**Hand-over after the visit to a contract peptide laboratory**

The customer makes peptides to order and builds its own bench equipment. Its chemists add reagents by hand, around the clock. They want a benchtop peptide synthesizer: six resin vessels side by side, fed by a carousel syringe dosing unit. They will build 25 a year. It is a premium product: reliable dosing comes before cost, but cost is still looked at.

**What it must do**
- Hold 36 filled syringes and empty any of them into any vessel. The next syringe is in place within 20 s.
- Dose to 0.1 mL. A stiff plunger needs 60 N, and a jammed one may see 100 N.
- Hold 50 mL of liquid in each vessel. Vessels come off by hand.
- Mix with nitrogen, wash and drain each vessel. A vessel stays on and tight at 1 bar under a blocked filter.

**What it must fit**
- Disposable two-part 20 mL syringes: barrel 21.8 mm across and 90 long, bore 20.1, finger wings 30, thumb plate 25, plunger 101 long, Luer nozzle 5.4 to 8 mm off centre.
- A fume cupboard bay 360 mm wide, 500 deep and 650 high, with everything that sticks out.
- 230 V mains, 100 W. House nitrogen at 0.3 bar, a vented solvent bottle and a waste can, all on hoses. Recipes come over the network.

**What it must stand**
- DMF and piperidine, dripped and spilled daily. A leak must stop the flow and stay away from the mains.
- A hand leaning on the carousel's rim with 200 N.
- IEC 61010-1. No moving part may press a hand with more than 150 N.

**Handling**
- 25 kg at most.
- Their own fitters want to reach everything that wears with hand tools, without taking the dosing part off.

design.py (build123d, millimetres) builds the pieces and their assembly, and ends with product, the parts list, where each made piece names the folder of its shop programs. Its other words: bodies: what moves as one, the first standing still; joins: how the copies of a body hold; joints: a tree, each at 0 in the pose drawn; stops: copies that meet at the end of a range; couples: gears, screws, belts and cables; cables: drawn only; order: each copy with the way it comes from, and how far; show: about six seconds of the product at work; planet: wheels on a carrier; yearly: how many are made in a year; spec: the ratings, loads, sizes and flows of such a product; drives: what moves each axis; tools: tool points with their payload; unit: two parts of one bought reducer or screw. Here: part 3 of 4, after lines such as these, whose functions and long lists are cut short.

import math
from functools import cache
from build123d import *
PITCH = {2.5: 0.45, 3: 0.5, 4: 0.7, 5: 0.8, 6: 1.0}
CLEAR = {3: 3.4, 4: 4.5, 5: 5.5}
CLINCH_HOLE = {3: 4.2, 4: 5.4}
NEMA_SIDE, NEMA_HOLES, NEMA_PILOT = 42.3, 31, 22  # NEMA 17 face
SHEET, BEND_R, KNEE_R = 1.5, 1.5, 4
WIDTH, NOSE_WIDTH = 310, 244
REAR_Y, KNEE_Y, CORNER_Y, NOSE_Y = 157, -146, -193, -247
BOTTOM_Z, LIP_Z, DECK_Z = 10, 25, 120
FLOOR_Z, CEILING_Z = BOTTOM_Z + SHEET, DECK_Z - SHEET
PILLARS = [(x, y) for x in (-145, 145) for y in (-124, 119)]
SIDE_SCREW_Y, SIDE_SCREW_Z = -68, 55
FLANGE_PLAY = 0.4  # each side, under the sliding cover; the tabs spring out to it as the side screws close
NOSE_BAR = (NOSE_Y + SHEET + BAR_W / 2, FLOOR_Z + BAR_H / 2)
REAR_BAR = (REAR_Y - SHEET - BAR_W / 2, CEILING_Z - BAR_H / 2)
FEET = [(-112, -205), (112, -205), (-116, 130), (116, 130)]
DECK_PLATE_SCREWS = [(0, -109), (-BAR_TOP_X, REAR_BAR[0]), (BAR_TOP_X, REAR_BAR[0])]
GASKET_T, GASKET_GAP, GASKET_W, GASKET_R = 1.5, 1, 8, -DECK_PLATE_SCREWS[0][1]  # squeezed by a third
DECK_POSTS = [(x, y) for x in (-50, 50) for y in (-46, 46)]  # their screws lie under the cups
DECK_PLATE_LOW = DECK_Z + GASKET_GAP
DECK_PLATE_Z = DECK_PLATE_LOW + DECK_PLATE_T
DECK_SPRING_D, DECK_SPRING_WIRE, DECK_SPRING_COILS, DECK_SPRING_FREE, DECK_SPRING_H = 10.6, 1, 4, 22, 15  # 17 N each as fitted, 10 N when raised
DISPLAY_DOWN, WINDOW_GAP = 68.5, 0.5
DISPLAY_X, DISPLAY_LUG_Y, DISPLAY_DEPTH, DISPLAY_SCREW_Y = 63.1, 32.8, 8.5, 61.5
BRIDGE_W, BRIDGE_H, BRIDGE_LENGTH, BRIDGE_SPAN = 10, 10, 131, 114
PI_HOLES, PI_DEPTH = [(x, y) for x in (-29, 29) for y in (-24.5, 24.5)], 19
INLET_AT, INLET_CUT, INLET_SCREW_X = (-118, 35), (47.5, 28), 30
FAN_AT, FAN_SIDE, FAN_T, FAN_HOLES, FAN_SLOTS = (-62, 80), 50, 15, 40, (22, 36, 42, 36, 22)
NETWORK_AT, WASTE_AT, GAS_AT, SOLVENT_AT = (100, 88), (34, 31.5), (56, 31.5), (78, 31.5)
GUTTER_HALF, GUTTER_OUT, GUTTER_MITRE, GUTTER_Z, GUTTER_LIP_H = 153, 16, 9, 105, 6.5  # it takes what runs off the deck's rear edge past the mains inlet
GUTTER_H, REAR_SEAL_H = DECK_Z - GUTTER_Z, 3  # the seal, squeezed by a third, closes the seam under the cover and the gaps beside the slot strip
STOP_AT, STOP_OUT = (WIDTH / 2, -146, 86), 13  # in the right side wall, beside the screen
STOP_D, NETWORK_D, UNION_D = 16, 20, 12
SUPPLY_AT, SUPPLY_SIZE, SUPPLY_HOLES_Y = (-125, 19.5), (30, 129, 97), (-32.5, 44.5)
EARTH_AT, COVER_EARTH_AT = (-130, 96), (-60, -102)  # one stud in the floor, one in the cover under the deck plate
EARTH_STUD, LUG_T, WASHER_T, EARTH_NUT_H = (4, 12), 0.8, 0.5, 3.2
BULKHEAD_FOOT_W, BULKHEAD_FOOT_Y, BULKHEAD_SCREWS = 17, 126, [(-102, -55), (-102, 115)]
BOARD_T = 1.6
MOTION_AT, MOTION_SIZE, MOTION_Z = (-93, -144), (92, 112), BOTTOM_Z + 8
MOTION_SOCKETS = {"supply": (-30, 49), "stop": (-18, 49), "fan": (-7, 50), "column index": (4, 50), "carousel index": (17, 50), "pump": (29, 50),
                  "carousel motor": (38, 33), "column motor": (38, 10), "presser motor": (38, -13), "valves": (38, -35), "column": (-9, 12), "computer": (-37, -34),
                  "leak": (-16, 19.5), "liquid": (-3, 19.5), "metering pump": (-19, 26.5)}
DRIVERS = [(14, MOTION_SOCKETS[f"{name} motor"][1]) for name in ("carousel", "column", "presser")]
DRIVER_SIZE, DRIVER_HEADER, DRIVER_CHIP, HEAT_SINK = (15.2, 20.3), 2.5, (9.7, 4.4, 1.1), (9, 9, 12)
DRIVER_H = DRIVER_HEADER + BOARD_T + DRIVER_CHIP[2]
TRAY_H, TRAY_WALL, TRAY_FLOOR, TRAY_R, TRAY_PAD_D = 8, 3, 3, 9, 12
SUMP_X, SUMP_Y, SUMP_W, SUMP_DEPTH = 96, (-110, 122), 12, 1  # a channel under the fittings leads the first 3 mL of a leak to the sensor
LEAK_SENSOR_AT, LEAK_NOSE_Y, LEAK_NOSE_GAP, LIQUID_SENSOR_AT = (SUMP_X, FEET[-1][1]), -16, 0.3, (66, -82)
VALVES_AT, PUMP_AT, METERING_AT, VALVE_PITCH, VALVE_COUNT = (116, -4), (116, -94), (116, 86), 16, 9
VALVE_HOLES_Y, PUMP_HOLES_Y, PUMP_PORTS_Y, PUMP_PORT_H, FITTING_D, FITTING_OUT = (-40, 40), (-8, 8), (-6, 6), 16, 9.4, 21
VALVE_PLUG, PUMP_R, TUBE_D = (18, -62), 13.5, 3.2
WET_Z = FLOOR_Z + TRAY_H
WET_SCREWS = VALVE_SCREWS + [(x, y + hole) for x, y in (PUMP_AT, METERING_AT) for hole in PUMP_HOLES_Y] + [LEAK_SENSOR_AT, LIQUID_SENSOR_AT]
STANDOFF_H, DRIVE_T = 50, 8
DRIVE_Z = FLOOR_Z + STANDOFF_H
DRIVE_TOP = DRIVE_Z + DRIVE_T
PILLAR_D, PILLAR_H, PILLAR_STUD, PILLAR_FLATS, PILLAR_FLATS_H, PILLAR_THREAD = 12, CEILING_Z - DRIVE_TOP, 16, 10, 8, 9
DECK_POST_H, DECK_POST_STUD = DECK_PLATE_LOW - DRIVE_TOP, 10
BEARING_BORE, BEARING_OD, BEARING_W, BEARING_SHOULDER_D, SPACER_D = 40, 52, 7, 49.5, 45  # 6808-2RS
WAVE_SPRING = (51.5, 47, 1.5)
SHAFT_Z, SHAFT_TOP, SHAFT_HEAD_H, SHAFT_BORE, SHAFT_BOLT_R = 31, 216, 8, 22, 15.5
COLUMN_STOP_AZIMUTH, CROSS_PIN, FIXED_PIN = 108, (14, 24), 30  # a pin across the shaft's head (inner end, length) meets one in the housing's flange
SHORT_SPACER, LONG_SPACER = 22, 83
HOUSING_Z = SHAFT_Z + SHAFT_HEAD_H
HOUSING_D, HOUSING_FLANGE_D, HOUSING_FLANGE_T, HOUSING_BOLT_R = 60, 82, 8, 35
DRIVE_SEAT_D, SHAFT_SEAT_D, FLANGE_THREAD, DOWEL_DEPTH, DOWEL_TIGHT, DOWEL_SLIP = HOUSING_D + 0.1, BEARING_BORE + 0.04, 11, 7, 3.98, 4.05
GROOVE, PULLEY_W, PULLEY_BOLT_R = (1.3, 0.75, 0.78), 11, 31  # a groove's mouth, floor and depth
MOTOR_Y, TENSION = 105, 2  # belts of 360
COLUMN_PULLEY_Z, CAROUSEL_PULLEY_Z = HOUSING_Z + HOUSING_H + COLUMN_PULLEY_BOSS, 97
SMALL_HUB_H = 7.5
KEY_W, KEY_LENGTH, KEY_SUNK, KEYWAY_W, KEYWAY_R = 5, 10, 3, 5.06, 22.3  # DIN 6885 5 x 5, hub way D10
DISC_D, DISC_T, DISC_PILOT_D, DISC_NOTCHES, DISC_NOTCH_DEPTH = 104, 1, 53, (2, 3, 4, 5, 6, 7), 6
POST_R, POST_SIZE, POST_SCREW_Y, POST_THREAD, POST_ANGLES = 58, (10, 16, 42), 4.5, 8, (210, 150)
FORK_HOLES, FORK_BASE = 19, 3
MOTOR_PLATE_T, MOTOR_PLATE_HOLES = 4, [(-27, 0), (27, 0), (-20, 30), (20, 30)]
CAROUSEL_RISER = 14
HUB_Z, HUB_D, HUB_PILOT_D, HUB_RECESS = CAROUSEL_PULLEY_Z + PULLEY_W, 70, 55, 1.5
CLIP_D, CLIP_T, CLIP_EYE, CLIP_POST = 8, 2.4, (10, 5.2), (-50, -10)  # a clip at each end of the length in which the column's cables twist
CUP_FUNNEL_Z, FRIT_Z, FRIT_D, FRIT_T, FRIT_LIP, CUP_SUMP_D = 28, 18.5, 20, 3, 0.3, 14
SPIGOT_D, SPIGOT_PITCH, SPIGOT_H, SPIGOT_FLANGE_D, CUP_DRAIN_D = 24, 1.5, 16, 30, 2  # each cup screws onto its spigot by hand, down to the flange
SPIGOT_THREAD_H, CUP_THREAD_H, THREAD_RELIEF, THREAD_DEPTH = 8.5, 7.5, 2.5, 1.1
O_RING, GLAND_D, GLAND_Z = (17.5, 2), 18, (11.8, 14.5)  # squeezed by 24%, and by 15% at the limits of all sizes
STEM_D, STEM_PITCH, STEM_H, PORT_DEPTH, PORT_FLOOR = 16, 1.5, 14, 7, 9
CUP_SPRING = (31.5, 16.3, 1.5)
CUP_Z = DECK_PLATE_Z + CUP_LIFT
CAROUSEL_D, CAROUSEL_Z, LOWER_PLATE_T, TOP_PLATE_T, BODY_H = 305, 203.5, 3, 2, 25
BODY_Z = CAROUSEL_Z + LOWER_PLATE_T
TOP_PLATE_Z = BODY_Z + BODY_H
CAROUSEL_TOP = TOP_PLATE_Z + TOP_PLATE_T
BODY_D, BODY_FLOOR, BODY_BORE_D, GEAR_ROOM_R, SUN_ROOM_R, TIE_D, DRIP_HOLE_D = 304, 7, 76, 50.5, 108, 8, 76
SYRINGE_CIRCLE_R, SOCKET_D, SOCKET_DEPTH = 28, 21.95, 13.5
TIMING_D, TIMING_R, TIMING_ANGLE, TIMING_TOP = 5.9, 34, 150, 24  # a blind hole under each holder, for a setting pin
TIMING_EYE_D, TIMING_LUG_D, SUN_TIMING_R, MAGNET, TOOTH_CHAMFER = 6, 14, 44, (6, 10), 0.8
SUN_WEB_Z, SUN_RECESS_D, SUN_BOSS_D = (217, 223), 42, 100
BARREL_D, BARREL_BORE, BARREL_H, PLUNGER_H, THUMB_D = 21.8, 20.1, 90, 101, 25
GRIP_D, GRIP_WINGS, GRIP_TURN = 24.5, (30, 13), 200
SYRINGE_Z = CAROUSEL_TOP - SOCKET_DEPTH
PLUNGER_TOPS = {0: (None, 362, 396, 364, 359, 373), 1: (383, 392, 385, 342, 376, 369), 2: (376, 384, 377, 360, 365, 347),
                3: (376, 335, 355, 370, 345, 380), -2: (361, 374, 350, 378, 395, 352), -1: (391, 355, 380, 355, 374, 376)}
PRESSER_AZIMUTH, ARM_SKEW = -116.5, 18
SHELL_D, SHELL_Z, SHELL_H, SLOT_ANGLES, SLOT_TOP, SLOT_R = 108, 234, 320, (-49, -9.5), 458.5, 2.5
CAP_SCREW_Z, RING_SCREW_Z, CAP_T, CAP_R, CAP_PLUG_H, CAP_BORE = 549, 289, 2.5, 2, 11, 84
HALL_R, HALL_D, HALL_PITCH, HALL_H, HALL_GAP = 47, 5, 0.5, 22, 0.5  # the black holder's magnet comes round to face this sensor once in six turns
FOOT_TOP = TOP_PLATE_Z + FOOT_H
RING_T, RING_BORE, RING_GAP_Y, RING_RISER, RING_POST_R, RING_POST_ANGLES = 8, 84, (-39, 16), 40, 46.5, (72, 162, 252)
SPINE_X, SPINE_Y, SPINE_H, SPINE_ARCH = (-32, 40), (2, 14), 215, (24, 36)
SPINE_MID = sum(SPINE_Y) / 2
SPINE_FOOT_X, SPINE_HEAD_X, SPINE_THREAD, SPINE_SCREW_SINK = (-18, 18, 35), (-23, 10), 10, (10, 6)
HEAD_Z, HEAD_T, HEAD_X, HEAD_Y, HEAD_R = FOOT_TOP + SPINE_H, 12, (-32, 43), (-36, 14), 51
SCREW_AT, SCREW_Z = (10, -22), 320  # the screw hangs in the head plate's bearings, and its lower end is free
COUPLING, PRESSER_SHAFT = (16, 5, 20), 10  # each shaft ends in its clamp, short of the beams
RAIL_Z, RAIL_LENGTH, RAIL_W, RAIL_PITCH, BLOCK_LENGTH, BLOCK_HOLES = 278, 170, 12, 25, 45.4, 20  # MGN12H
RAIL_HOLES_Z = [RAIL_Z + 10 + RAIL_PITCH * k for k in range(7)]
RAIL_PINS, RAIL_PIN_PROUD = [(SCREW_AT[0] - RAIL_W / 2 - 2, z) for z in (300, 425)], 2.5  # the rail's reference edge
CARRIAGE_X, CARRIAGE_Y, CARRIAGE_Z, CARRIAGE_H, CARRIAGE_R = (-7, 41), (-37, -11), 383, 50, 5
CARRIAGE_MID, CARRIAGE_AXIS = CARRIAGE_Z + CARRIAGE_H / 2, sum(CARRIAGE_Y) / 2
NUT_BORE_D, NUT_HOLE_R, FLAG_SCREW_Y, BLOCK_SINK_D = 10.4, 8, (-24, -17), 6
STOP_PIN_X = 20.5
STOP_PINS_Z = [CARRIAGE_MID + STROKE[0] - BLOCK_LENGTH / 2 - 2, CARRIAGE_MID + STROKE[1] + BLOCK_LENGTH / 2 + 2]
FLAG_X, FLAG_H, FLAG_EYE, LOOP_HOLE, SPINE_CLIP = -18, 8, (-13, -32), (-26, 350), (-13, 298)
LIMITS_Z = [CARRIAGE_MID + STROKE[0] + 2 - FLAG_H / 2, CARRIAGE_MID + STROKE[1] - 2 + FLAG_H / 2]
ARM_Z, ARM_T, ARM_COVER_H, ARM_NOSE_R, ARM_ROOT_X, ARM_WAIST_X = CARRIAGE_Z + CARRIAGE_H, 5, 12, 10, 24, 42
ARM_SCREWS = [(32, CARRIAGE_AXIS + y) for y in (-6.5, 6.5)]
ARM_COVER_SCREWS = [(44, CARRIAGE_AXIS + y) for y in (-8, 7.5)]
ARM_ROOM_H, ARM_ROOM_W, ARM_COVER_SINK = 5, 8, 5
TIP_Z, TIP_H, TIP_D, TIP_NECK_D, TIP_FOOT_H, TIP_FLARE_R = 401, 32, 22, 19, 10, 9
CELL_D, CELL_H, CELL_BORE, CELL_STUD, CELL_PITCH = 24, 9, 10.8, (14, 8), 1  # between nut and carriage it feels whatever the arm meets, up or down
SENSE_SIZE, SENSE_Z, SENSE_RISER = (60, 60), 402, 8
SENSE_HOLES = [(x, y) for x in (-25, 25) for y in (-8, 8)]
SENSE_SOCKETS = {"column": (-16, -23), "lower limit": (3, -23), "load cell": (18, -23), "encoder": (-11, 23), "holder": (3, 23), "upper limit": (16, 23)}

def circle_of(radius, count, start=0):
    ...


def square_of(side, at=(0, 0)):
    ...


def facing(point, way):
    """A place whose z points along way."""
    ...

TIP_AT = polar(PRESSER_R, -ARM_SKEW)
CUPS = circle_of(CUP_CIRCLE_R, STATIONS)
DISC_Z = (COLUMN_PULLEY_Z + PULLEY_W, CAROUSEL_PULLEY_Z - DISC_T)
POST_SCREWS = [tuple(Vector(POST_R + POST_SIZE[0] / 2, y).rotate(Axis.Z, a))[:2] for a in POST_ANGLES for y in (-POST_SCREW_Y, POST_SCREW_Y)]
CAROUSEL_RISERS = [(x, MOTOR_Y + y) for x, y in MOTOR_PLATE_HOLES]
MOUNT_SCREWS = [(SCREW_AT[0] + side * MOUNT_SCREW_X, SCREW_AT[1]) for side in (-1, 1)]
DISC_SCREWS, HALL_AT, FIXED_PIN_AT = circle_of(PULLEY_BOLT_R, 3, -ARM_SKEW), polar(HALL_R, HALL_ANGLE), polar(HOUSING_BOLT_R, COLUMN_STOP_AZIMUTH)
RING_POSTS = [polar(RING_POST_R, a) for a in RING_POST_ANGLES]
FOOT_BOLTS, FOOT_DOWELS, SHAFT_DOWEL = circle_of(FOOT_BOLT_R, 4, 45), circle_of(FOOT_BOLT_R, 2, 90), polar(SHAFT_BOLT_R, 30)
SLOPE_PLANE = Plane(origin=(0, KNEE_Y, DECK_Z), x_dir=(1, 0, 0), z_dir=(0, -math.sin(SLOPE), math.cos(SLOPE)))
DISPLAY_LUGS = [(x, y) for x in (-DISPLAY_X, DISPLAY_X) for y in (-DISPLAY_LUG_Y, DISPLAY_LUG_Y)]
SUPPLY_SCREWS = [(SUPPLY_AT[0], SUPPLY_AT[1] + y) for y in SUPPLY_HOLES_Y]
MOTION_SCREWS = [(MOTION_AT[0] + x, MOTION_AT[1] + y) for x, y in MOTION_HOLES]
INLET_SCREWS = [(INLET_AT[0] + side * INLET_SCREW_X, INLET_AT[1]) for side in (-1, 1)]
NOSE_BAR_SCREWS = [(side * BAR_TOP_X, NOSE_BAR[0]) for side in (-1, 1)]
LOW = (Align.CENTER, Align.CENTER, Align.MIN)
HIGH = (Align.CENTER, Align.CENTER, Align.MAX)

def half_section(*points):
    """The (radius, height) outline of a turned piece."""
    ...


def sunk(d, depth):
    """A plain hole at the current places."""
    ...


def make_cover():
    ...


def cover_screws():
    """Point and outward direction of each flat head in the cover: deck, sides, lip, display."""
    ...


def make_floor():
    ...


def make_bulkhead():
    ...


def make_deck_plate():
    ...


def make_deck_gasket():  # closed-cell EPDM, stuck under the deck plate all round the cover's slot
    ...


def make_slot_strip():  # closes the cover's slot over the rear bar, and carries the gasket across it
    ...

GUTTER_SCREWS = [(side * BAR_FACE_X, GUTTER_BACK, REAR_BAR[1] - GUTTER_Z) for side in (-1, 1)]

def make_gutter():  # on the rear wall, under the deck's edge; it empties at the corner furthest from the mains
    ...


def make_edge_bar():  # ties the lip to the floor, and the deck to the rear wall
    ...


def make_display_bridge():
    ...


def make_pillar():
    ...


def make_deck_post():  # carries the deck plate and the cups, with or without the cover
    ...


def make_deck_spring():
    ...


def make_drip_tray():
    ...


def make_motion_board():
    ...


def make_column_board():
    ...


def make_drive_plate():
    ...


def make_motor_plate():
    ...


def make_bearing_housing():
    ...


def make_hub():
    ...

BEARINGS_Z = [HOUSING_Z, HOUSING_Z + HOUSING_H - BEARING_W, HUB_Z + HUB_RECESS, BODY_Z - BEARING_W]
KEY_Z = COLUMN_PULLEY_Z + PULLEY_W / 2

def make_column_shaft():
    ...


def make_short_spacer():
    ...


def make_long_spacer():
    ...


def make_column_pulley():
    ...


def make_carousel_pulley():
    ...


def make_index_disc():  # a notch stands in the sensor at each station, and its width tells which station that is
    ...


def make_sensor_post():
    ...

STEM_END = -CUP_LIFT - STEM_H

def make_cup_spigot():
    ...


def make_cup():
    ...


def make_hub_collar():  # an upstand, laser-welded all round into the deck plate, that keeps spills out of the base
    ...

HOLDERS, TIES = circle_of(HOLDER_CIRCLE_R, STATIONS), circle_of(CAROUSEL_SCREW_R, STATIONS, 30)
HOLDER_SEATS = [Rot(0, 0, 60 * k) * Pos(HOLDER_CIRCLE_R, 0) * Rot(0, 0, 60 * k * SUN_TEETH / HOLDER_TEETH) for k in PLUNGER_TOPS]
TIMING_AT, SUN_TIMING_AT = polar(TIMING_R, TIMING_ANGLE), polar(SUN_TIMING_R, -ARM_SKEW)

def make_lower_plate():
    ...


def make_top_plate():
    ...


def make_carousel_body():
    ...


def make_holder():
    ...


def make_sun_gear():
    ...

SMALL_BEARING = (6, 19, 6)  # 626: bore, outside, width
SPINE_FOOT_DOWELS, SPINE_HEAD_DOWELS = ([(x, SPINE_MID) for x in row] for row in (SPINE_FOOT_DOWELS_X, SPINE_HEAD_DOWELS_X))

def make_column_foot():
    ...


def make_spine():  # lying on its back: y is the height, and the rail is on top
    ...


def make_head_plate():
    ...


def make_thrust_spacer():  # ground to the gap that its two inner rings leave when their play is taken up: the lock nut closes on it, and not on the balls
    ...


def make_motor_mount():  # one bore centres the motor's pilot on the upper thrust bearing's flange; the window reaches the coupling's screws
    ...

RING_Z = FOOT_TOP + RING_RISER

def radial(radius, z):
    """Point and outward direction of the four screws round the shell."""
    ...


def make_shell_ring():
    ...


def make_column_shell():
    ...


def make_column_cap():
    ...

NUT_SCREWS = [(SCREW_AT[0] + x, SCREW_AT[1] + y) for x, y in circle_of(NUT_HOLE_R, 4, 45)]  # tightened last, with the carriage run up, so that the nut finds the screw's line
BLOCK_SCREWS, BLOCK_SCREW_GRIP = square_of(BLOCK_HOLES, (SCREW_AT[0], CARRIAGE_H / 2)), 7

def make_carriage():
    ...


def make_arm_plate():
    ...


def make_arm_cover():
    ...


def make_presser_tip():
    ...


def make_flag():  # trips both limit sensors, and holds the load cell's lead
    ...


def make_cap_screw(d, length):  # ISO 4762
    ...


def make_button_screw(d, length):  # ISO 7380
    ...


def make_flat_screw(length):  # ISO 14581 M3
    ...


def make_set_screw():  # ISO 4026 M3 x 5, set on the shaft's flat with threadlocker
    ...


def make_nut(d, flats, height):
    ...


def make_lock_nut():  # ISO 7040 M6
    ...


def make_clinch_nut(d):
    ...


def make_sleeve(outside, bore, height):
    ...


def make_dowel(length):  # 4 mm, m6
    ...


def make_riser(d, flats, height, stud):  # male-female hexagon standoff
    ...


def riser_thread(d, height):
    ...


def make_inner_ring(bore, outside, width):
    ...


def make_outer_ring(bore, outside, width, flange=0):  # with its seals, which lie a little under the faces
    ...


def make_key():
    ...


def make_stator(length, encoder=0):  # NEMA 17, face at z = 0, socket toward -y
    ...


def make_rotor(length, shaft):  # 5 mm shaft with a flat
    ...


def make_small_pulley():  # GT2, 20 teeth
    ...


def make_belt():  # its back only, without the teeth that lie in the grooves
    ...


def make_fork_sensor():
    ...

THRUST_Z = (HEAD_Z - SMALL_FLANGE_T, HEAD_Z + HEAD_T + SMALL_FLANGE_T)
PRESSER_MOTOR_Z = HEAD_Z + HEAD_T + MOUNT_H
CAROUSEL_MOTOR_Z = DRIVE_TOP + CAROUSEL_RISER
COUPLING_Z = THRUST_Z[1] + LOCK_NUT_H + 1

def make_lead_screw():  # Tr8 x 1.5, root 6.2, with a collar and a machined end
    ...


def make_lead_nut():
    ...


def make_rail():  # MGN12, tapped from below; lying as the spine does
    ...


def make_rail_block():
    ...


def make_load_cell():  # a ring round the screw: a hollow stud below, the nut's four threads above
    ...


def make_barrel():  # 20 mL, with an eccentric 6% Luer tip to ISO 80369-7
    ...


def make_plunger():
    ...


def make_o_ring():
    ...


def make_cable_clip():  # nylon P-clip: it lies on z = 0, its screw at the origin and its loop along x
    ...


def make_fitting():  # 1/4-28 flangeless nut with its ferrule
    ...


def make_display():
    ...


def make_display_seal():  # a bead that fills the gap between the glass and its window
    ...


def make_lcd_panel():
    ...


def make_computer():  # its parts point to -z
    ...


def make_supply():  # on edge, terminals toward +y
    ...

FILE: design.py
def make_inlet():  # IEC 60320 C14 with fuse and switch; the panel's outside is z = 0
    with BuildPart() as inlet:
        with BuildSketch():
            RectangleRounded(2 * INLET_SCREW_X + 8, INLET_CUT[1] + 4, 4)
            with GridLocations(2 * INLET_SCREW_X, 0, 2, 1):
                Circle(CLEAR[3] / 2, mode=Mode.SUBTRACT)
        extrude(amount=3)
        with BuildSketch():
            RectangleRounded(INLET_CUT[0] - 0.5, INLET_CUT[1] - 0.5, 2)
        extrude(amount=-26)
        with Locations((-8, 0, 3)):
            Box(24, 17, 17, align=HIGH, mode=Mode.SUBTRACT)
        with Locations((-15, -2, -14), (-8, 2, -14), (-1, -2, -14)):
            Box(2, 4, 14, align=LOW)
        with Locations((15, 0, 3)):
            Box(10, 19, 3, align=LOW)
    return inlet.part


def make_fan():
    with BuildPart() as fan:
        with BuildSketch():
            RectangleRounded(FAN_SIDE, FAN_SIDE, 4)
            Circle(FAN_SIDE / 2 - 1.5, mode=Mode.SUBTRACT)
            Circle(11)
            with Locations(*square_of(FAN_HOLES)):
                Circle(4.3 / 2, mode=Mode.SUBTRACT)
        extrude(amount=FAN_T)
        with Locations((0, 0, FAN_T / 2)), PolarLocations(17, 7):
            Box(14, 1, 12, rotation=(40, 0, 0))
    return fan.part


def panel_part(d, depth, *front):
    """A threaded body behind the panel, and what shows in front of it."""
    with BuildPart() as part:
        revolve(half_section((0, -depth), (d / 2 - 1, -depth), (d / 2 - 1, -12), (d / 2, -12), (d / 2, 0), *front), Axis.Z)
    return part.part


def make_stop_button():
    return panel_part(STOP_D, 28, (10, 0), (10, 2), (6, 2), (6, 6), (11, 6), (11, STOP_OUT - 2), (8, STOP_OUT), (0, STOP_OUT))


def make_network_socket():
    with BuildPart() as socket:
        add(panel_part(NETWORK_D, 28, (13, 0), (13, 4), (0, 4)))
        with Locations((0, 0, 4)):
            Box(11.8, 8.4, 14, align=HIGH, mode=Mode.SUBTRACT)
    return socket.part


@cache
def make_union():  # a 1/4-28 fitting inside, a hose barb outside
    with BuildPart() as outlet:
        add(panel_part(UNION_D, 20, (9, 0), (9, 4), (2.5, 4), (2.5, 11), (3.2, 11), (2.2, 16), (0, 16)))
        Hole(1)
    return outlet.part


def make_needle_valve():  # a union with a valve outside the wall; its knob, on top, has a lock ring
    with BuildPart() as valve:
        add(panel_part(UNION_D, 20, (9, 0), (9, 4), (7, 4), (7, 18), (2.5, 18), (2.5, 25), (3.2, 25), (2.2, 30), (0, 30)))
        with Locations(facing((0, 0, 11), (0, 1, 0))):
            Cylinder(3, 24, align=LOW)
            for height, thickness in ((11, 2.5), (17, 8)):
                with Locations((0, 0, height)):
                    Cylinder(5.5, thickness, align=LOW)
        Hole(1)
    return valve.part


def make_stepper_driver():  # on its two pin headers
    with BuildPart() as driver:
        with GridLocations(DRIVER_SIZE[0] - DRIVER_HEADER, 0, 2, 1):
            Box(DRIVER_HEADER, DRIVER_SIZE[1], DRIVER_HEADER, align=LOW)
        with Locations((0, 0, DRIVER_HEADER)):
            Box(*DRIVER_SIZE, BOARD_T, align=LOW)
        with Locations((0, 0, DRIVER_H)):
            Box(*DRIVER_CHIP, align=HIGH)
    return driver.part


def make_heat_sink():  # its fins lie along the air's way from the front vent to the fan
    with BuildPart() as sink:
        Box(*HEAT_SINK, align=LOW)
        with Locations((0, 0, 2)), GridLocations(2, 0, 4, 1):
            Box(1.2, *HEAT_SINK[1:], align=LOW, mode=Mode.SUBTRACT)
    return sink.part


def make_rear_seal():
    with BuildPart() as seal:
        Box(2 * GUTTER_HALF, GASKET_T, REAR_SEAL_H, align=(Align.CENTER, Align.MAX, Align.MAX))
    return seal.part


def make_earth_lug():
    with BuildPart() as lug:
        Cylinder(4, LUG_T, align=LOW)
        with Locations((8, 0)):
            Box(10, 3.5, LUG_T, align=LOW)
        with Locations((11, 0)):
            Box(6, 3.5, 3.5, align=LOW)
        Hole(4.3 / 2)
    return lug.part


VALVE_PORTS_Y = [VALVE_PITCH * (k - (VALVE_COUNT - 1) / 2) for k in range(VALVE_COUNT)]
VALVE_BLOCK_LENGTH = VALVE_COUNT * VALVE_PITCH + 4


def make_valve_block():  # each valve opens its port, drawn with its 1/4-28 fitting, to one common channel
    with BuildPart() as block:
        Box(26, VALVE_BLOCK_LENGTH, 16, align=LOW)
        with Locations(*((0, y, 16) for y in VALVE_PORTS_Y)):
            Cylinder(7.5, 28, align=LOW)
        with Locations(*(facing((0, y, 8), (-1, 0, 0)) for y in VALVE_PORTS_Y)):
            Cylinder(FITTING_D / 2, FITTING_OUT, align=LOW)
        with Locations((*VALVE_PLUG, 8)):
            Box(10, 24, 6)
        with Locations(*(facing((0, y, 0), (0, 0, -1)) for y in VALVE_HOLES_Y)):
            sunk(4, 8)
    return block.part


def pump_body(height):
    """A square head with two 1/4-28 ports, drawn with their fittings, under its motor or solenoid."""
    with BuildPart() as pump:
        Box(28, 28, 28, align=LOW)
        Cylinder(PUMP_R, height, align=LOW)
        with Locations(*(facing((0, y, PUMP_PORT_H), (-1, 0, 0)) for y in PUMP_PORTS_Y)):
            Cylinder(FITTING_D / 2, FITTING_OUT, align=LOW)
        with Locations(*(facing((0, y, 0), (0, 0, -1)) for y in PUMP_HOLES_Y)):
            sunk(4, 8)
    return pump.part


def make_pump():
    return pump_body(62)


def make_metering_pump():  # its check valves stay shut without current
    return pump_body(60)


def make_leak_sensor():  # its nose hangs in the tray's channel
    with BuildPart() as sensor:
        with Locations((0, LEAK_NOSE_Y / 2)):
            Box(12, 12 - LEAK_NOSE_Y, 10, align=LOW)
        with Locations((0, LEAK_NOSE_Y)):
            Cylinder(4, TRAY_H - TRAY_FLOOR + SUMP_DEPTH - LEAK_NOSE_GAP, align=HIGH)
        with Locations(facing((0, 0, 0), (0, 0, -1))):
            sunk(4, 8)
    return sensor.part


def make_liquid_sensor():  # the waste tube lies in its slot
    with BuildPart() as sensor:
        Box(12, 12, PUMP_PORT_H + 5, align=LOW)
        with Locations((0, 0, PUMP_PORT_H - TUBE_D / 2 - 0.1)):
            Box(TUBE_D + 0.2, 12, 10, align=LOW, mode=Mode.SUBTRACT)
        with Locations(facing((0, 0, 0), (0, 0, -1))):
            sunk(4, 8)
    return sensor.part


def make_rubber_foot():
    with BuildPart() as foot:
        revolve(half_section((2.2, 0), (10, 0), (8.5, -BOTTOM_Z), (4.5, -BOTTOM_Z), (4.5, -4), (2.2, -4)), Axis.Z)
    return foot.part


# ---------------------------------------------------------------- places
COLUMN, CAROUSEL, FLIP = Rot(0, 0, PRESSER_AZIMUTH + ARM_SKEW), Rot(0, 0, PRESSER_AZIMUTH), Rot(180, 0, 0)
DISPLAY = SLOPE_PLANE.location * Pos(0, -DISPLAY_DOWN)
SPINE_FACE = COLUMN * Plane.XZ.offset(-SPINE_Y[0]).location  # x as in the column, y the height, z toward the carriage
SPINE_BACK = COLUMN * Plane(origin=(0, SPINE_Y[1], 0), x_dir=(-1, 0, 0), z_dir=(0, 1, 0)).location
COLUMN_BOARD = SPINE_BACK * Pos(0, SENSE_Z, SENSE_RISER)
PRESSER_MOTOR = COLUMN * Pos(*SCREW_AT, PRESSER_MOTOR_Z) * FLIP
COLUMN_MOTOR, CAROUSEL_MOTOR = Pos(0, -MOTOR_Y, DRIVE_Z) * Rot(0, 0, -90), Pos(0, MOTOR_Y, CAROUSEL_MOTOR_Z)
SMALL_PULLEYS = [Pos(0, -MOTOR_Y, COLUMN_PULLEY_Z - SMALL_HUB_H) * Rot(0, 0, -90), Pos(0, MOTOR_Y, CAROUSEL_PULLEY_Z - SMALL_HUB_H)]
INDEX_SENSORS = [Rot(0, 0, a) * Plane(origin=(POST_R, 0, z + DISC_T / 2), x_dir=(0, 0, 1), z_dir=(-1, 0, 0)).location for a, z in zip(POST_ANGLES, DISC_Z)]
LIMIT_SENSORS = [SPINE_FACE * Pos(FLAG_X, z) for z in LIMITS_Z]
THRUST_BEARINGS = [COLUMN * Pos(*SCREW_AT, THRUST_Z[0]), COLUMN * Pos(*SCREW_AT, THRUST_Z[1]) * FLIP]
EARTH_LUGS = [Pos(*EARTH_AT, FLOOR_Z) * Rot(0, 0, 90), Pos(*EARTH_AT, FLOOR_Z + LUG_T + WASHER_T + EARTH_NUT_H), Pos(*COVER_EARTH_AT, CEILING_Z) * Rot(0, 180, 0)]
CLIPS = [Pos(*CLIP_POST, DRIVE_Z - RING_RISER - CLIP_T), SPINE_BACK * Pos(-SPINE_CLIP[0], SPINE_CLIP[1]) * Rot(0, 0, 90)]
HOLDER_PLACES = [CAROUSEL * seat * Pos(0, 0, BODY_Z) for seat in HOLDER_SEATS]
STOP_BUTTON, LOAD_CELL, HOLDER_SENSOR = facing(STOP_AT, (1, 0, 0)), COLUMN * Pos(*SCREW_AT, ARM_Z), COLUMN * Pos(*HALL_AT, TOP_PLATE_Z + HALL_GAP)
SYRINGES = [(n, place * Rot(0, 0, 180 + 60 * j) * Pos(SYRINGE_CIRCLE_R, 0, SYRINGE_Z - BODY_Z) * Rot(0, 0, GRIP_TURN), top)
            for n, (place, tops) in enumerate(zip(HOLDER_PLACES, PLUNGER_TOPS.values())) for j, top in enumerate(tops)]
FILLED = [k for k, syringe in enumerate(SYRINGES) if syringe[2]]


def rear(x, z, out=0):
    """A place on the outside of the rear wall."""
    return Plane(origin=(x, REAR_Y + out, z), x_dir=(-1, 0, 0), z_dir=(0, 1, 0)).location


def at(points, z, frame=Location(), turn=Location()):
    return [frame * Pos(x, y, z) * turn for x, y in points]


def each(places, piece):
    return [place * piece for place in places]


if __name__ == "__main__":
    large_bearing, outer, inner = (BEARING_BORE, BEARING_OD, BEARING_W), make_outer_ring, make_inner_ring
    cap, button, flat, belt, plunger = make_cap_screw, make_button_screw, make_flat_screw, make_belt(), make_plunger()
    cover_places = [facing(*hole) for hole in cover_screws()]
    assembly = Compound(children=[
        Location() * make_floor(),  # Floor-1
        Location() * make_cover(),  # Cover-1
        *each([Pos(0, *NOSE_BAR), Pos(0, *REAR_BAR)], make_edge_bar()),  # Edge bar
        *each(at(NOSE_BAR_SCREWS, BOTTOM_Z, turn=FLIP), button(3, 8)),  # Bar screw
        Pos(0, REAR_Y, GUTTER_Z) * make_gutter(),  # Gutter-1
        Pos(0, REAR_Y + GASKET_GAP, DECK_Z) * make_rear_seal(),  # Rear seal-1
        *each([rear(x, GUTTER_Z + z, y) for x, y, z in GUTTER_SCREWS], button(3, 12)),  # Gutter screw
        *each(cover_places[:8], flat(8)),  # Cover screw
        *each([facing((side * (WIDTH / 2 - 2 * SHEET - FLANGE_PLAY), SIDE_SCREW_Y, SIDE_SCREW_Z), (-side, 0, 0)) for side in (-1, 1)] + at(DECK_PLATE_SCREWS[:1], CEILING_Z, turn=FLIP), make_clinch_nut(3)),  # Cover nut
        *each(at(FEET, FLOOR_Z), make_clinch_nut(4)),  # Foot nut
        *each(at(FEET, BOTTOM_Z), make_rubber_foot()),  # Rubber foot
        *each(at(FEET, BOTTOM_Z - 4, turn=FLIP), button(4, 10)),  # Rubber foot screw
        *each(at(PILLARS, FLOOR_Z), make_nut(5, 8, STANDOFF_H)),  # Standoff
        *each(at(PILLARS, BOTTOM_Z, turn=FLIP), button(5, 12)),  # Standoff screw
        *each(at(PILLARS, DRIVE_TOP), make_pillar()),  # Pillar
        DISPLAY * make_display(),  # Display-1
        DISPLAY * make_lcd_panel(),  # LCD panel-1
        DISPLAY * make_display_seal(),  # Display seal-1
        *each(at([(-DISPLAY_X, 0), (DISPLAY_X, 0)], -SHEET, DISPLAY), make_display_bridge()),  # Display bridge
        *each(at(DISPLAY_LUGS, -SHEET - BRIDGE_H, DISPLAY, FLIP), cap(3, 6)),  # Bridge screw
        *each(cover_places[8:], flat(8)),  # Display screw
        DISPLAY * Pos(0, 0, -PI_DEPTH) * make_computer(),  # Computer-1
        *each(at(PI_HOLES, -PI_DEPTH - BOARD_T, DISPLAY, FLIP), cap(2.5, 6)),  # Computer screw
        Pos(*SUPPLY_AT, FLOOR_Z) * make_supply(),  # Power supply-1
        *each(at(SUPPLY_SCREWS, BOTTOM_Z, turn=FLIP), button(3, 5)),  # Supply screw
        rear(*INLET_AT) * make_inlet(),  # Mains inlet-1
        *each([rear(*p, 3) for p in INLET_SCREWS], button(3, 10)),  # Inlet screw
        *each([rear(*p, -SHEET) * FLIP for p in INLET_SCREWS], make_nut(3, 5.5, 2.4)),  # Inlet nut
        *each([Pos(*EARTH_AT, BOTTOM_Z), Pos(*COVER_EARTH_AT, DECK_Z) * FLIP], make_sleeve(EARTH_STUD[0], 0, EARTH_STUD[1])),  # Earth stud
        *each(EARTH_LUGS, make_earth_lug()),  # Earth lug
        *each([place * Pos(0, 0, LUG_T) for place in EARTH_LUGS], make_sleeve(8, 4.3, WASHER_T)),  # Earth washer
        *each([place * Pos(0, 0, LUG_T + WASHER_T) for place in EARTH_LUGS], make_nut(4, 7, EARTH_NUT_H)),  # Earth nut
        rear(*FAN_AT, -SHEET) * FLIP * make_fan(),  # Fan-1
        *each([rear(*p) for p in square_of(FAN_HOLES, FAN_AT)], button(4, 22)),  # Fan screw
        *each([rear(*p, -SHEET - FAN_T) * FLIP for p in square_of(FAN_HOLES, FAN_AT)], make_nut(4, 7, 3.2)),  # Fan nut
        STOP_BUTTON * make_stop_button(),  # Stop button-1
        STOP_BUTTON * Pos(0, 0, -SHEET) * FLIP * make_nut(STOP_D, 19, 3),  # Stop button nut-1
        rear(*NETWORK_AT) * make_network_socket(),  # Network socket-1
        rear(*NETWORK_AT, -SHEET) * FLIP * make_nut(NETWORK_D, 24, 4),  # Network socket nut-1
        rear(*WASTE_AT) * make_union(),  # Waste outlet-1
        rear(*WASTE_AT, -SHEET) * FLIP * make_nut(UNION_D, 16, 4),  # Waste outlet nut-1
        rear(*GAS_AT) * make_needle_valve(),  # Needle valve-1
        rear(*SOLVENT_AT) * make_union(),  # Feed inlet-1
        *each([rear(*p, -SHEET) * FLIP for p in (GAS_AT, SOLVENT_AT)], make_nut(UNION_D, 16, 4)),  # Feed inlet nut
        Location() * make_bulkhead(),  # Bulkhead-1
        *each(at(BULKHEAD_SCREWS, FLOOR_Z + SHEET), make_clinch_nut(3)),  # Bulkhead nut
        *each(at(BULKHEAD_SCREWS, BOTTOM_Z, turn=FLIP), button(3, 6)),  # Bulkhead screw
        *each(at(MOTION_SCREWS, BOTTOM_Z), make_sleeve(CLINCH_HOLE[3], 3, MOTION_Z - BOTTOM_Z)),  # Board standoff
        Pos(*MOTION_AT, MOTION_Z) * make_motion_board(),  # Motion board-1
        *each(at(MOTION_SCREWS, MOTION_Z + BOARD_T), button(3, 6)),  # Motion board screw
        *each(at(DRIVERS, MOTION_Z + BOARD_T, Pos(*MOTION_AT)), make_stepper_driver()),  # Stepper driver
        *each(at(DRIVERS, MOTION_Z + BOARD_T + DRIVER_H, Pos(*MOTION_AT)), make_heat_sink()),  # Driver heat sink
        Pos(0, 0, FLOOR_Z) * make_drip_tray(),  # Drip tray-1
        Pos(*VALVES_AT, WET_Z) * make_valve_block(),  # Valve block-1
        Pos(*PUMP_AT, WET_Z) * make_pump(),  # Pump-1
        Pos(*METERING_AT, WET_Z) * make_metering_pump(),  # Metering pump-1
        Pos(*LEAK_SENSOR_AT, WET_Z) * make_leak_sensor(),  # Leak sensor-1
        Pos(*LIQUID_SENSOR_AT, WET_Z) * make_liquid_sensor(),  # Liquid sensor-1
        *each(at(WET_SCREWS, BOTTOM_Z, turn=FLIP), button(4, 16)),  # Tray screw
        Pos(0, 0, DRIVE_Z) * make_drive_plate(),  # Drive plate-1
        Pos(*CLIP_POST, DRIVE_Z) * FLIP * make_riser(4, 7, RING_RISER, 7),  # Clip post-1
        *each(CLIPS, make_cable_clip()),  # Cable clip
        *each([CLIPS[0] * FLIP, CLIPS[1] * Pos(0, 0, CLIP_T)], button(4, 10)),  # Clip screw
        Pos(0, 0, HOUSING_Z) * make_bearing_housing(),  # Bearing housing-1
        *each(at(circle_of(HOUSING_BOLT_R, 6), DRIVE_TOP), cap(4, 16)),  # Housing screw
        *each([Pos(0, 0, z) for z in BEARINGS_Z], outer(*large_bearing)),  # Main bearing outer
        *each([Pos(0, 0, z) for z in BEARINGS_Z], inner(*large_bearing)),  # Main bearing inner
        *each([Pos(0, 0, BEARINGS_Z[0] + BEARING_W), Pos(0, 0, BEARINGS_Z[3] - WAVE_SPRING[2])], make_sleeve(*WAVE_SPRING)),  # Wave spring
        COLUMN * Pos(0, 0, SHAFT_Z) * make_column_shaft(),  # Column shaft-1
        COLUMN * facing((CROSS_PIN[0], 0, SHAFT_Z + SHAFT_HEAD_H / 2), (1, 0, 0)) * make_dowel(CROSS_PIN[1]),  # Shaft stop pin-1
        Pos(*FIXED_PIN_AT, DRIVE_Z - FIXED_PIN) * make_dowel(FIXED_PIN),  # Housing stop pin-1
        *each([Pos(0, 0, HOUSING_Z + BEARING_W), Pos(0, 0, BEARINGS_Z[2] - SHORT_SPACER)], make_short_spacer()),  # Short spacer
        Pos(0, 0, BEARINGS_Z[2] + BEARING_W) * make_long_spacer(),  # Long spacer-1
        COLUMN * Pos(BEARING_BORE / 2 - KEY_SUNK, 0, KEY_Z) * make_key(),  # Key-1
        COLUMN * Pos(0, 0, COLUMN_PULLEY_Z) * make_column_pulley(),  # Column pulley-1
        CAROUSEL * Pos(0, 0, CAROUSEL_PULLEY_Z) * make_carousel_pulley(),  # Carousel pulley-1
        *each([CAROUSEL * Pos(0, 0, z) for z in DISC_Z], make_index_disc()),  # Index disc
        *each(at(DISC_SCREWS, DISC_Z[0] + DISC_T, COLUMN), button(4, 10)),  # Disc screw
        *each(at(circle_of(PULLEY_BOLT_R, 6), DISC_Z[1], CAROUSEL, FLIP), button(4, 20)),  # Pulley screw
        CAROUSEL * Pos(0, 0, HUB_Z) * make_hub(),  # Hub-1
        *each([COLUMN_MOTOR, CAROUSEL_MOTOR], make_stator(48)),  # Turn motor stator
        *each([COLUMN_MOTOR, CAROUSEL_MOTOR], make_rotor(48, 24)),  # Turn motor rotor
        *each(at(square_of(NEMA_HOLES), DRIVE_T, COLUMN_MOTOR), cap(3, 12)),  # Column motor screw
        *each(at(square_of(NEMA_HOLES), MOTOR_PLATE_T, CAROUSEL_MOTOR) + at(square_of(NEMA_HOLES), MOTOR_PLATE_T, PRESSER_MOTOR), cap(3, 8)),  # Motor screw
        CAROUSEL_MOTOR * make_motor_plate(),  # Motor plate-1
        *each(at(CAROUSEL_RISERS, DRIVE_TOP), make_riser(4, 7, CAROUSEL_RISER, 7)),  # Carousel motor riser
        *each(at(CAROUSEL_RISERS, CAROUSEL_MOTOR_Z + MOTOR_PLATE_T), cap(4, 12)),  # Motor plate screw
        *each(SMALL_PULLEYS, make_small_pulley()),  # Motor pulley
        *each([place * facing((7, 0, SMALL_HUB_H / 2), (1, 0, 0)) for place in SMALL_PULLEYS], make_set_screw()),  # Set screw
        *each([Pos(0, 0, COLUMN_PULLEY_Z + 1) * Rot(0, 0, 180), Pos(0, 0, CAROUSEL_PULLEY_Z + 1)], belt),  # Belt
        *each([Rot(0, 0, a) * Pos(POST_R + POST_SIZE[0] / 2, 0, DRIVE_TOP) for a in POST_ANGLES], make_sensor_post()),  # Sensor post
        *each(at(POST_SCREWS, DRIVE_Z, turn=FLIP), cap(3, 14)),  # Post screw
        *each(INDEX_SENSORS + LIMIT_SENSORS, make_fork_sensor()),  # Fork sensor
        *each([place * Pos(side * FORK_HOLES / 2, 0, FORK_BASE) for place in INDEX_SENSORS + LIMIT_SENSORS for side in (-1, 1)], button(3, 8)),  # Sensor screw
        *each(at(DECK_POSTS, DRIVE_TOP), make_deck_post()),  # Deck post
        *each(at(DECK_POSTS, DECK_PLATE_LOW - DECK_SPRING_H), make_deck_spring()),  # Deck spring
        Pos(0, 0, DECK_PLATE_LOW) * make_deck_plate(),  # Deck plate-1
        Pos(0, 0, DECK_PLATE_LOW - GASKET_T) * make_deck_gasket(),  # Deck gasket-1
        Pos(0, REAR_BAR[0], CEILING_Z) * make_slot_strip(),  # Slot strip-1
        *each(at(DECK_PLATE_SCREWS + DECK_POSTS, DECK_PLATE_Z), flat(10)),  # Deck plate screw
        Pos(0, 0, DECK_PLATE_LOW) * make_hub_collar(),  # Hub collar-1
        *each(at(CUPS, CUP_Z), make_cup_spigot()),  # Cup spigot
        *each(at(CUPS, CUP_Z + sum(GLAND_Z) / 2), make_o_ring()),  # O-ring
        *each(at(CUPS, CUP_Z), make_cup()),  # Cup
        *each(at(CUPS, CUP_Z + FRIT_Z), make_sleeve(FRIT_D, 0, FRIT_T)),  # Frit
        *each(at(CUPS, DECK_PLATE_LOW, turn=FLIP), make_sleeve(*CUP_SPRING)),  # Cup spring
        *each(at(CUPS, DECK_PLATE_LOW - CUP_SPRING[2], turn=FLIP), make_nut(STEM_D, 24, 8)),  # Cup nut
        *each(at(CUPS, CUP_Z + STEM_END - 1), make_fitting()),  # Fitting
        CAROUSEL * Pos(0, 0, CAROUSEL_Z) * make_lower_plate(),  # Lower plate-1
        *each(at(circle_of(PULLEY_BOLT_R, 6), BODY_Z, CAROUSEL), cap(4, 10)),  # Hub screw
        CAROUSEL * Pos(0, 0, BODY_Z) * make_carousel_body(),  # Carousel body-1
        *each(at(TIES, BODY_Z, CAROUSEL), make_sleeve(TIE_D, 3, BODY_H)),  # Tie
        *each(at(TIES, CAROUSEL_Z, CAROUSEL, FLIP) + at(TIES, CAROUSEL_TOP, CAROUSEL), flat(10)),  # Tie screw
        CAROUSEL * Pos(0, 0, TOP_PLATE_Z) * make_top_plate(),  # Top plate-1
        HOLDER_PLACES[0] * make_holder(),  # Black holder-1
        HOLDER_PLACES[0] * Pos(*TIMING_AT, TIMING_TOP - MAGNET[1]) * make_sleeve(MAGNET[0], 0, MAGNET[1]),  # Magnet-1
        *each(HOLDER_PLACES[1:], make_holder()),  # Holder
        *each([place for n, place, top in SYRINGES], make_barrel()),  # Barrel

        *each([place * Pos(0, 0, top - PLUNGER_H - SYRINGE_Z) for n, place, top in SYRINGES if top], plunger),  # Plunger
        COLUMN * Pos(0, 0, BODY_Z) * make_sun_gear(),  # Sun gear-1
        *each(at(circle_of(SHAFT_BOLT_R, 6), SUN_WEB_Z[1], COLUMN), cap(4, 16)),  # Sun screw
        *each(at([SHAFT_DOWEL], SHAFT_TOP - DOWEL_DEPTH, COLUMN) + at(FOOT_DOWELS, TOP_PLATE_Z - DOWEL_DEPTH, COLUMN), make_dowel(12)),  # Dowel
        *each(at(SPINE_FOOT_DOWELS, FOOT_TOP + DOWEL_DEPTH, COLUMN, FLIP) + at(SPINE_HEAD_DOWELS, HEAD_Z - DOWEL_DEPTH, COLUMN), make_dowel(12)),  # Spine dowel
        *each(at(RAIL_PINS, RAIL_PIN_PROUD, SPINE_FACE, FLIP), make_dowel(12)),  # Rail pin
        COLUMN * Pos(0, 0, TOP_PLATE_Z) * make_column_foot(),  # Column foot-1
        *each(at(FOOT_BOLTS, FOOT_TOP, COLUMN), cap(5, 25)),  # Column foot screw
        HOLDER_SENSOR * make_sleeve(HALL_D, 0, HALL_H),  # Holder sensor-1
        COLUMN * Pos(*HALL_AT, FOOT_TOP) * make_nut(HALL_D, 7, 2.5),  # Holder sensor nut-1
        SPINE_BACK * Pos(0, FOOT_TOP) * Rot(0, 180, 0) * make_spine(),  # Spine-1
        *each(at([(x, SPINE_MID) for x in SPINE_FOOT_X], TOP_PLATE_Z + SPINE_SCREW_SINK[1], COLUMN, FLIP), cap(5, 16)),  # Spine screw
        SPINE_FACE * Pos(SCREW_AT[0], RAIL_Z) * make_rail(),  # Rail-1
        SPINE_FACE * Pos(SCREW_AT[0], CARRIAGE_MID) * make_rail_block(),  # Rail block-1
        *each(at([(-SCREW_AT[0], z) for z in RAIL_HOLES_Z], 0, SPINE_BACK), button(4, 16)),  # Rail screw
        *each(at([(STOP_PIN_X, z) for z in STOP_PINS_Z], -8, SPINE_FACE), make_dowel(16)),  # Stop pin
        SPINE_BACK * Pos(-LOOP_HOLE[0], LOOP_HOLE[1]) * FLIP * make_sleeve(CLEAR[4] + 0.1, 2.1, SPINE_Y[1] - SPINE_Y[0]),  # Loop bush-1
        *each(at(SENSE_HOLES, -SENSE_RISER, COLUMN_BOARD), make_riser(3, 5.5, SENSE_RISER, 6)),  # Column board riser
        COLUMN_BOARD * make_column_board(),  # Column board-1
        *each(at(SENSE_HOLES, BOARD_T, COLUMN_BOARD), button(3, 6)),  # Column board screw
        *each(at(RING_POSTS, FOOT_TOP, COLUMN), make_riser(4, 7, RING_RISER, 7)),  # Ring riser
        COLUMN * Pos(0, 0, RING_Z) * make_shell_ring(),  # Shell ring-1
        *each(at(RING_POSTS, RING_Z + RING_T, COLUMN), cap(4, 16)),  # Ring screw
        *each(THRUST_BEARINGS, outer(*SMALL_BEARING, 22)),  # Thrust bearing outer
        *each(THRUST_BEARINGS, inner(*SMALL_BEARING)),  # Thrust bearing inner
        COLUMN * Pos(*SCREW_AT, HEAD_Z + HEAD_T / 2) * make_thrust_spacer(),  # Thrust spacer-1
        COLUMN * Pos(*SCREW_AT, SCREW_Z) * make_lead_screw(),  # Lead screw-1
        LOAD_CELL * make_load_cell(),  # Load cell-1
        LOAD_CELL * Pos(0, 0, CELL_H) * make_lead_nut(),  # Lead nut-1
        *each(at(NUT_SCREWS, ARM_Z + CELL_H + 3.5, COLUMN), button(3, 8)),  # Lead nut screw
        COLUMN * Pos(*SCREW_AT, THRUST_Z[1]) * make_lock_nut(),  # Thrust nut-1
        COLUMN * Pos(*SCREW_AT, COUPLING_Z) * make_sleeve(*COUPLING),  # Coupling-1
        COLUMN * Pos(0, 0, HEAD_Z) * make_head_plate(),  # Head plate-1
        *each(at([(x, SPINE_MID) for x in SPINE_HEAD_X], HEAD_Z + HEAD_T, COLUMN), cap(5, 20)),  # Head screw
        COLUMN * Pos(*SCREW_AT, HEAD_Z + HEAD_T) * make_motor_mount(),  # Motor mount-1
        *each(at(MOUNT_SCREWS, PRESSER_MOTOR_Z, COLUMN), cap(4, 45)),  # Motor mount screw
        PRESSER_MOTOR * make_stator(34, 10),  # Presser motor stator-1
        PRESSER_MOTOR * make_rotor(34, PRESSER_SHAFT),  # Presser motor rotor-1
        COLUMN * Pos(0, 0, CARRIAGE_Z) * make_carriage(),  # Carriage-1
        *each([COLUMN * facing((x, CARRIAGE_Y[1] - BLOCK_SCREW_GRIP, CARRIAGE_Z + z), (0, -1, 0)) for x, z in BLOCK_SCREWS], cap(3, 10)),  # Carriage screw
        COLUMN * Pos(0, 0, CARRIAGE_MID) * make_flag(),  # Flag-1
        *each([COLUMN * facing((CARRIAGE_X[0] - 3, y, CARRIAGE_MID), (-1, 0, 0)) for y in FLAG_SCREW_Y], cap(3, 8)),  # Flag screw
        COLUMN * Pos(0, 0, ARM_Z) * make_arm_plate(),  # Arm plate-1
        *each(at(ARM_SCREWS, ARM_Z + ARM_T, COLUMN), cap(4, 12)),  # Arm screw
        COLUMN * Pos(0, 0, ARM_Z + ARM_T) * make_arm_cover(),  # Arm cover-1
        *each(at(ARM_COVER_SCREWS, ARM_Z + ARM_T + ARM_COVER_H - ARM_COVER_SINK, COLUMN), cap(3, 12)),  # Arm cover screw
        COLUMN * Pos(*TIP_AT, ARM_Z + ARM_T) * cap(4, 16),  # Tip screw-1
        COLUMN * Pos(*TIP_AT, TIP_Z) * make_presser_tip(),  # Presser tip-1
        COLUMN * Pos(0, 0, SHELL_Z) * make_column_shell(),  # Column shell-1
        COLUMN * Pos(0, 0, SHELL_Z + SHELL_H) * make_column_cap(),  # Column cap-1
        *each([COLUMN * facing(*hole) for hole in radial(SHELL_D / 2, RING_SCREW_Z)], button(3, 10)),  # Shell screw
        *each([COLUMN * facing(*hole) for hole in radial(SHELL_D / 2, CAP_SCREW_Z)], flat(10)),  # Column cap screw
    ])


# ---------------------------------------------------------------- product
def copies(name, first, last=None):
    """Name-1 to Name-first, or Name-first to Name-last."""
    return [f"{name}-{k}" for k in (range(first, last + 1) if last else range(1, first + 1))]


def thread(male, d, start, end, pitch=None):
    place = lambda p: list(p) if isinstance(p, tuple) else [0, 0, p]
    return {"male": male, "d": d, "pitch": pitch or PITCH[d], "from": place(start), "to": place(end)}


def holes(d, centres, start, end):
    return [thread(False, d, (x, y, start), (x, y, end)) for x, y in centres]


def made(folder, material, finish, **more):
    return {"folder": folder, "material": material, "finish": finish, **more}


def bought(name, finish, material, grams, *threads, **more):
    return {"bought": name, "finish": finish, "material": material, "grams": grams, **({"threads": list(threads)} if threads else {}), **more}


def flat_screw(length):
    return bought(f"ISO 14581 M3x{length} countersunk Torx screw, A2", "stainless steel", STAINLESS, 0.5, thread(True, 3, -1.3, -length))


def riser(d, height, stud, grams):
    return bought(f"hexagon standoff M{d}x{height}, male-female", "stainless steel", "stainless steel 303", grams,
                  thread(True, d, 0, -stud), thread(False, d, height, height - riser_thread(d, height)))


def panel_nut(d, pitch, height, grams=3):
    return bought(f"panel nut M{d}x{pitch}", "nickel", "brass C360", grams, thread(False, d, 0, height, pitch))


def stop_pin(length):
    return bought(f"hardened dowel pin ISO 8734 4m6 x {length}, stainless C1", "stainless steel", "stainless steel 420", length / 10)


def point(frame, *xyz):
    return [round(v, 2) for v in (frame * Pos(*xyz)).position]


def arm_way(x, y, z=0):
    """A direction given in the column's frame."""
    return [round(v, 4) for v in (COLUMN * Pos(x, y, z)).position]


def cable(d, finish, *legs):
    """A lead through its corners, each rounded to a little over three diameters. A leg is a body and the corners on it."""
    corners = [(body, Vector(*p)) for body, *points in legs for p in points]
    ways = [(b[1] - a[1]).normalized() for a, b in zip(corners, corners[1:])]
    stations = [(*corners[0], ways[0])]
    for (body, p), before, after in zip(corners[1:], ways, ways[1:]):
        back = 3.3 * d * math.tan(math.radians(before.get_angle(after)) / 2)
        stations += [(body, p - before * back, before), (body, p + after * back, after)] if back > 0.05 else [(body, p, after)]
    stations.append((*corners[-1], ways[-1]))
    return {"d": d, "finish": finish, "through": [[body, [round(v, 2) for v in p], [round(v, 4) for v in way]] for body, p, way in stations]}


def socket(name, rise, shift=0):
    """From a socket of the motion board straight up to this height."""
    x, y = (a + b + c for a, b, c in zip(MOTION_AT, MOTION_SOCKETS[name], (shift, 0)))
    return (x, y, MOTION_Z + BOARD_T), (x, y, rise)


def column_socket(name, reach):
    """From a side-entry socket of the column board, up or down the column."""
    x, y = SENSE_SOCKETS[name]
    return point(COLUMN_BOARD, x, y, BOARD_T + 3), point(COLUMN_BOARD, x, y + math.copysign(reach, y), BOARD_T + 3)


def in_column(*points):
    return [point(COLUMN, *p) for p in points]


def valve_port(k, back=0):
    """The mouth of a fitting on the valve block, or a point this far in front of it."""
    return VALVES_AT[0] - FITTING_OUT - back, VALVES_AT[1] + VALVE_PORTS_Y[k], PORT_Z


def pump_port(pump, k, back=0):
    return pump[0] - FITTING_OUT - back, pump[1] + PUMP_PORTS_Y[k], PUMP_PORT_Z


def union_port(place, back=0):
    return place[0], REAR_Y - 20 - back, place[1]


def tube(*points):
    """PTFE tube, with a 1/4-28 fitting at each end."""
    return cable(TUBE_D, "white plastic", ("base", *points))


def drain(cup, z, *between):
    """From a cup's fitting down to this height, and on to the valve block."""
    return tube((*CUPS[cup], CUP_Z + STEM_END - 10), (*CUPS[cup], z), *between)


def put(names, way=(0, 0, 1), travel=40, **more):
    return {"put": names if isinstance(names, list) else [names], "from": list(way), "travel": travel, **more}


def group(name, *steps):
    return {"group": name, "steps": list(steps)}


def earth(k, way):
    return [put(f"Earth {name}-{k}", way, 20) for name in ("lug", "washer", "nut")]


def bearing(name, k):
    return [f"{name} outer-{k}", f"{name} inner-{k}"]


def syringe(k):
    return [f"Barrel-{k + 1}"] + ([f"Plunger-{FILLED.index(k) + 1}"] if k in FILLED else [])


STAINLESS, ALLOY, ACETAL = "stainless steel 304", "aluminium 6061-T6", "acetal (POM)"
UP, DOWN, BACK, FRONT = (0, 0, 1), (0, 0, -1), (0, 1, 0), (0, -1, 0)
OUTWARD, INWARD = tuple(SLOPE_PLANE.z_dir), tuple(-SLOPE_PLANE.z_dir)
HOLDER_COPIES = ["Black holder-1", *copies("Holder", 5)]
DOSED = [6, 12]
LARGE_BEARING_NAME, THRUST_BEARING_NAME = "ball bearing 6808-2RS, 40 x 52 x 7", "stainless flanged ball bearing SF626-2RS, 6 x 19 x 6"
TURN_MOTOR, PRESSER_MOTOR_NAME = "NEMA 17 stepper motor, 48 long, 0.5 N m, 1.0 A, 24 V", "NEMA 17 stepper motor with encoder, 34 long, shaft shortened to 10, 0.28 N m, 1.3 A, 24 V"
LEAD_SCREW, GUIDE, SCREEN = "lead screw Tr8x1.5 with a collar, a machined end and flange nut", "linear guide MGN12H, rail 170 tapped from below", "Raspberry Pi 7 inch touch display, 5 V 2 W"
SYRINGE = "two-part syringe 20 mL, Luer"
NEMA_THREADS = holes(3, square_of(NEMA_HOLES), 0, -4.5)
UNION = "bulkhead union M12x1, 1/4-28 fitting inside, hose barb outside"
SCREWS = {"ISO7380 M3x5": ["Supply screw"], "ISO7380 M3x6": ["Motion board screw", "Column board screw", "Bulkhead screw"], "ISO7380 M3x8": ["Bar screw", "Sensor screw", "Lead nut screw"],
          "ISO7380 M3x10": ["Inlet screw", "Shell screw"], "ISO7380 M3x12": ["Gutter screw"], "ISO7380 M4x10": ["Rubber foot screw", "Disc screw", "Clip screw"], "ISO7380 M4x16": ["Rail screw", "Tray screw"],
          "ISO7380 M4x20": ["Pulley screw"], "ISO7380 M4x22": ["Fan screw"], "ISO7380 M5x12": ["Standoff screw"], "ISO4762 M2.5x6": ["Computer screw"],
          "ISO4762 M3x6": ["Bridge screw"], "ISO4762 M3x8": ["Motor screw", "Flag screw"], "ISO4762 M3x10": ["Carriage screw"], "ISO4762 M3x12": ["Column motor screw", "Arm cover screw"],
          "ISO4762 M3x14": ["Post screw"], "ISO4762 M4x10": ["Hub screw"], "ISO4762 M4x12": ["Motor plate screw", "Arm screw"], "ISO4762 M4x45": ["Motor mount screw"],
          "ISO4762 M4x16": ["Housing screw", "Sun screw", "Ring screw", "Tip screw"], "ISO4762 M5x16": ["Spine screw"], "ISO4762 M5x20": ["Head screw"], "ISO4762 M5x25": ["Column foot screw"],
          "ISO4026 M3x5": ["Set screw"], "ISO4032 M3": ["Inlet nut"], "ISO4032 M4": ["Earth nut", "Fan nut"], "ISO7040 M6": ["Thrust nut"], "ISO4035 M16x1.5": ["Cup nut"],
          "CLINCH M3": ["Bulkhead nut"], "ISO2338 4x12": ["Dowel", "Spine dowel", "Rail pin"]}
# What is clinched into the 304 floor and cover is of the hardened kind that is sold for stainless sheet.
HARD_CLINCH = {"Cover nut": "CLINCH M3", "Foot nut": "CLINCH M4", "Board standoff": "STANDOFF M3x8", "Earth stud": "STUD M4x12"}

pieces = {
    "Floor": made("floor", STAINLESS, "stainless steel"),
    "Cover": made("cover", STAINLESS, "stainless steel"),
    "Deck plate": made("deck_plate", STAINLESS, "stainless steel"),
    "Deck gasket": made("deck_gasket", "foam", "black rubber"),
    "Slot strip": made("slot_strip", STAINLESS, "stainless steel"),
    "Bulkhead": made("bulkhead", "aluminium 5052-H32", "aluminium"),
    "Gutter": made("gutter", ALLOY, "aluminium"),
    "Edge bar": made("edge_bar", ALLOY, "aluminium"),
    "Pillar": made("pillar", "aluminium 7075-T6", "aluminium", threads=[thread(True, 5, -2, -PILLAR_STUD)]),
    "Deck post": made("deck_post", "aluminium 7075-T6", "aluminium", threads=[thread(True, 5, -2, -DECK_POST_STUD)]),
    "Deck spring": made("deck_spring", STAINLESS, "stainless steel"),
    "Display bridge": made("display_bridge", ALLOY, "aluminium"),
    "Drip tray": made("drip_tray", "PP", "light grey plastic"),
    "Motion board": made("motion_board", "FR4", "green plastic"),
    "Column board": made("column_board", "FR4", "green plastic"),
    "Drive plate": made("drive_plate", ALLOY, "aluminium"),
    "Motor plate": made("motor_plate", ALLOY, "aluminium"),
    "Bearing housing": made("bearing_housing", ALLOY, "aluminium"),
    "Column shaft": made("column_shaft", "aluminium 7075-T6", "aluminium"),
    "Short spacer": made("short_spacer", ALLOY, "aluminium"),
    "Long spacer": made("long_spacer", ALLOY, "aluminium"),
    "Column pulley": made("column_pulley", ALLOY, "aluminium"),
    "Carousel pulley": made("carousel_pulley", ALLOY, "aluminium"),
    "Index disc": made("index_disc", STAINLESS, "stainless steel"),
    "Sensor post": made("sensor_post", ALLOY, "aluminium"),
    "Hub": made("hub", ALLOY, "aluminium"),
    "Hub collar": made("hub_collar", STAINLESS, "stainless steel"),
    "Cup spigot": made("cup_spigot", "PTFE", "white plastic", threads=[thread(True, SPIGOT_D, THREAD_RELIEF, SPIGOT_THREAD_H, SPIGOT_PITCH)]),
    "Cup": made("cup", "PTFE", "white plastic", threads=[thread(False, SPIGOT_D, 0, CUP_THREAD_H, SPIGOT_PITCH)]),
    "Lower plate": made("lower_plate", STAINLESS, "stainless steel"),
    "Top plate": made("top_plate", STAINLESS, "stainless steel"),
    "Carousel body": made("carousel_body", "HDPE", "black plastic"),
    "Holder": made("holder", ACETAL, "white plastic"),
    "Black holder": made("holder", ACETAL, "black plastic"),
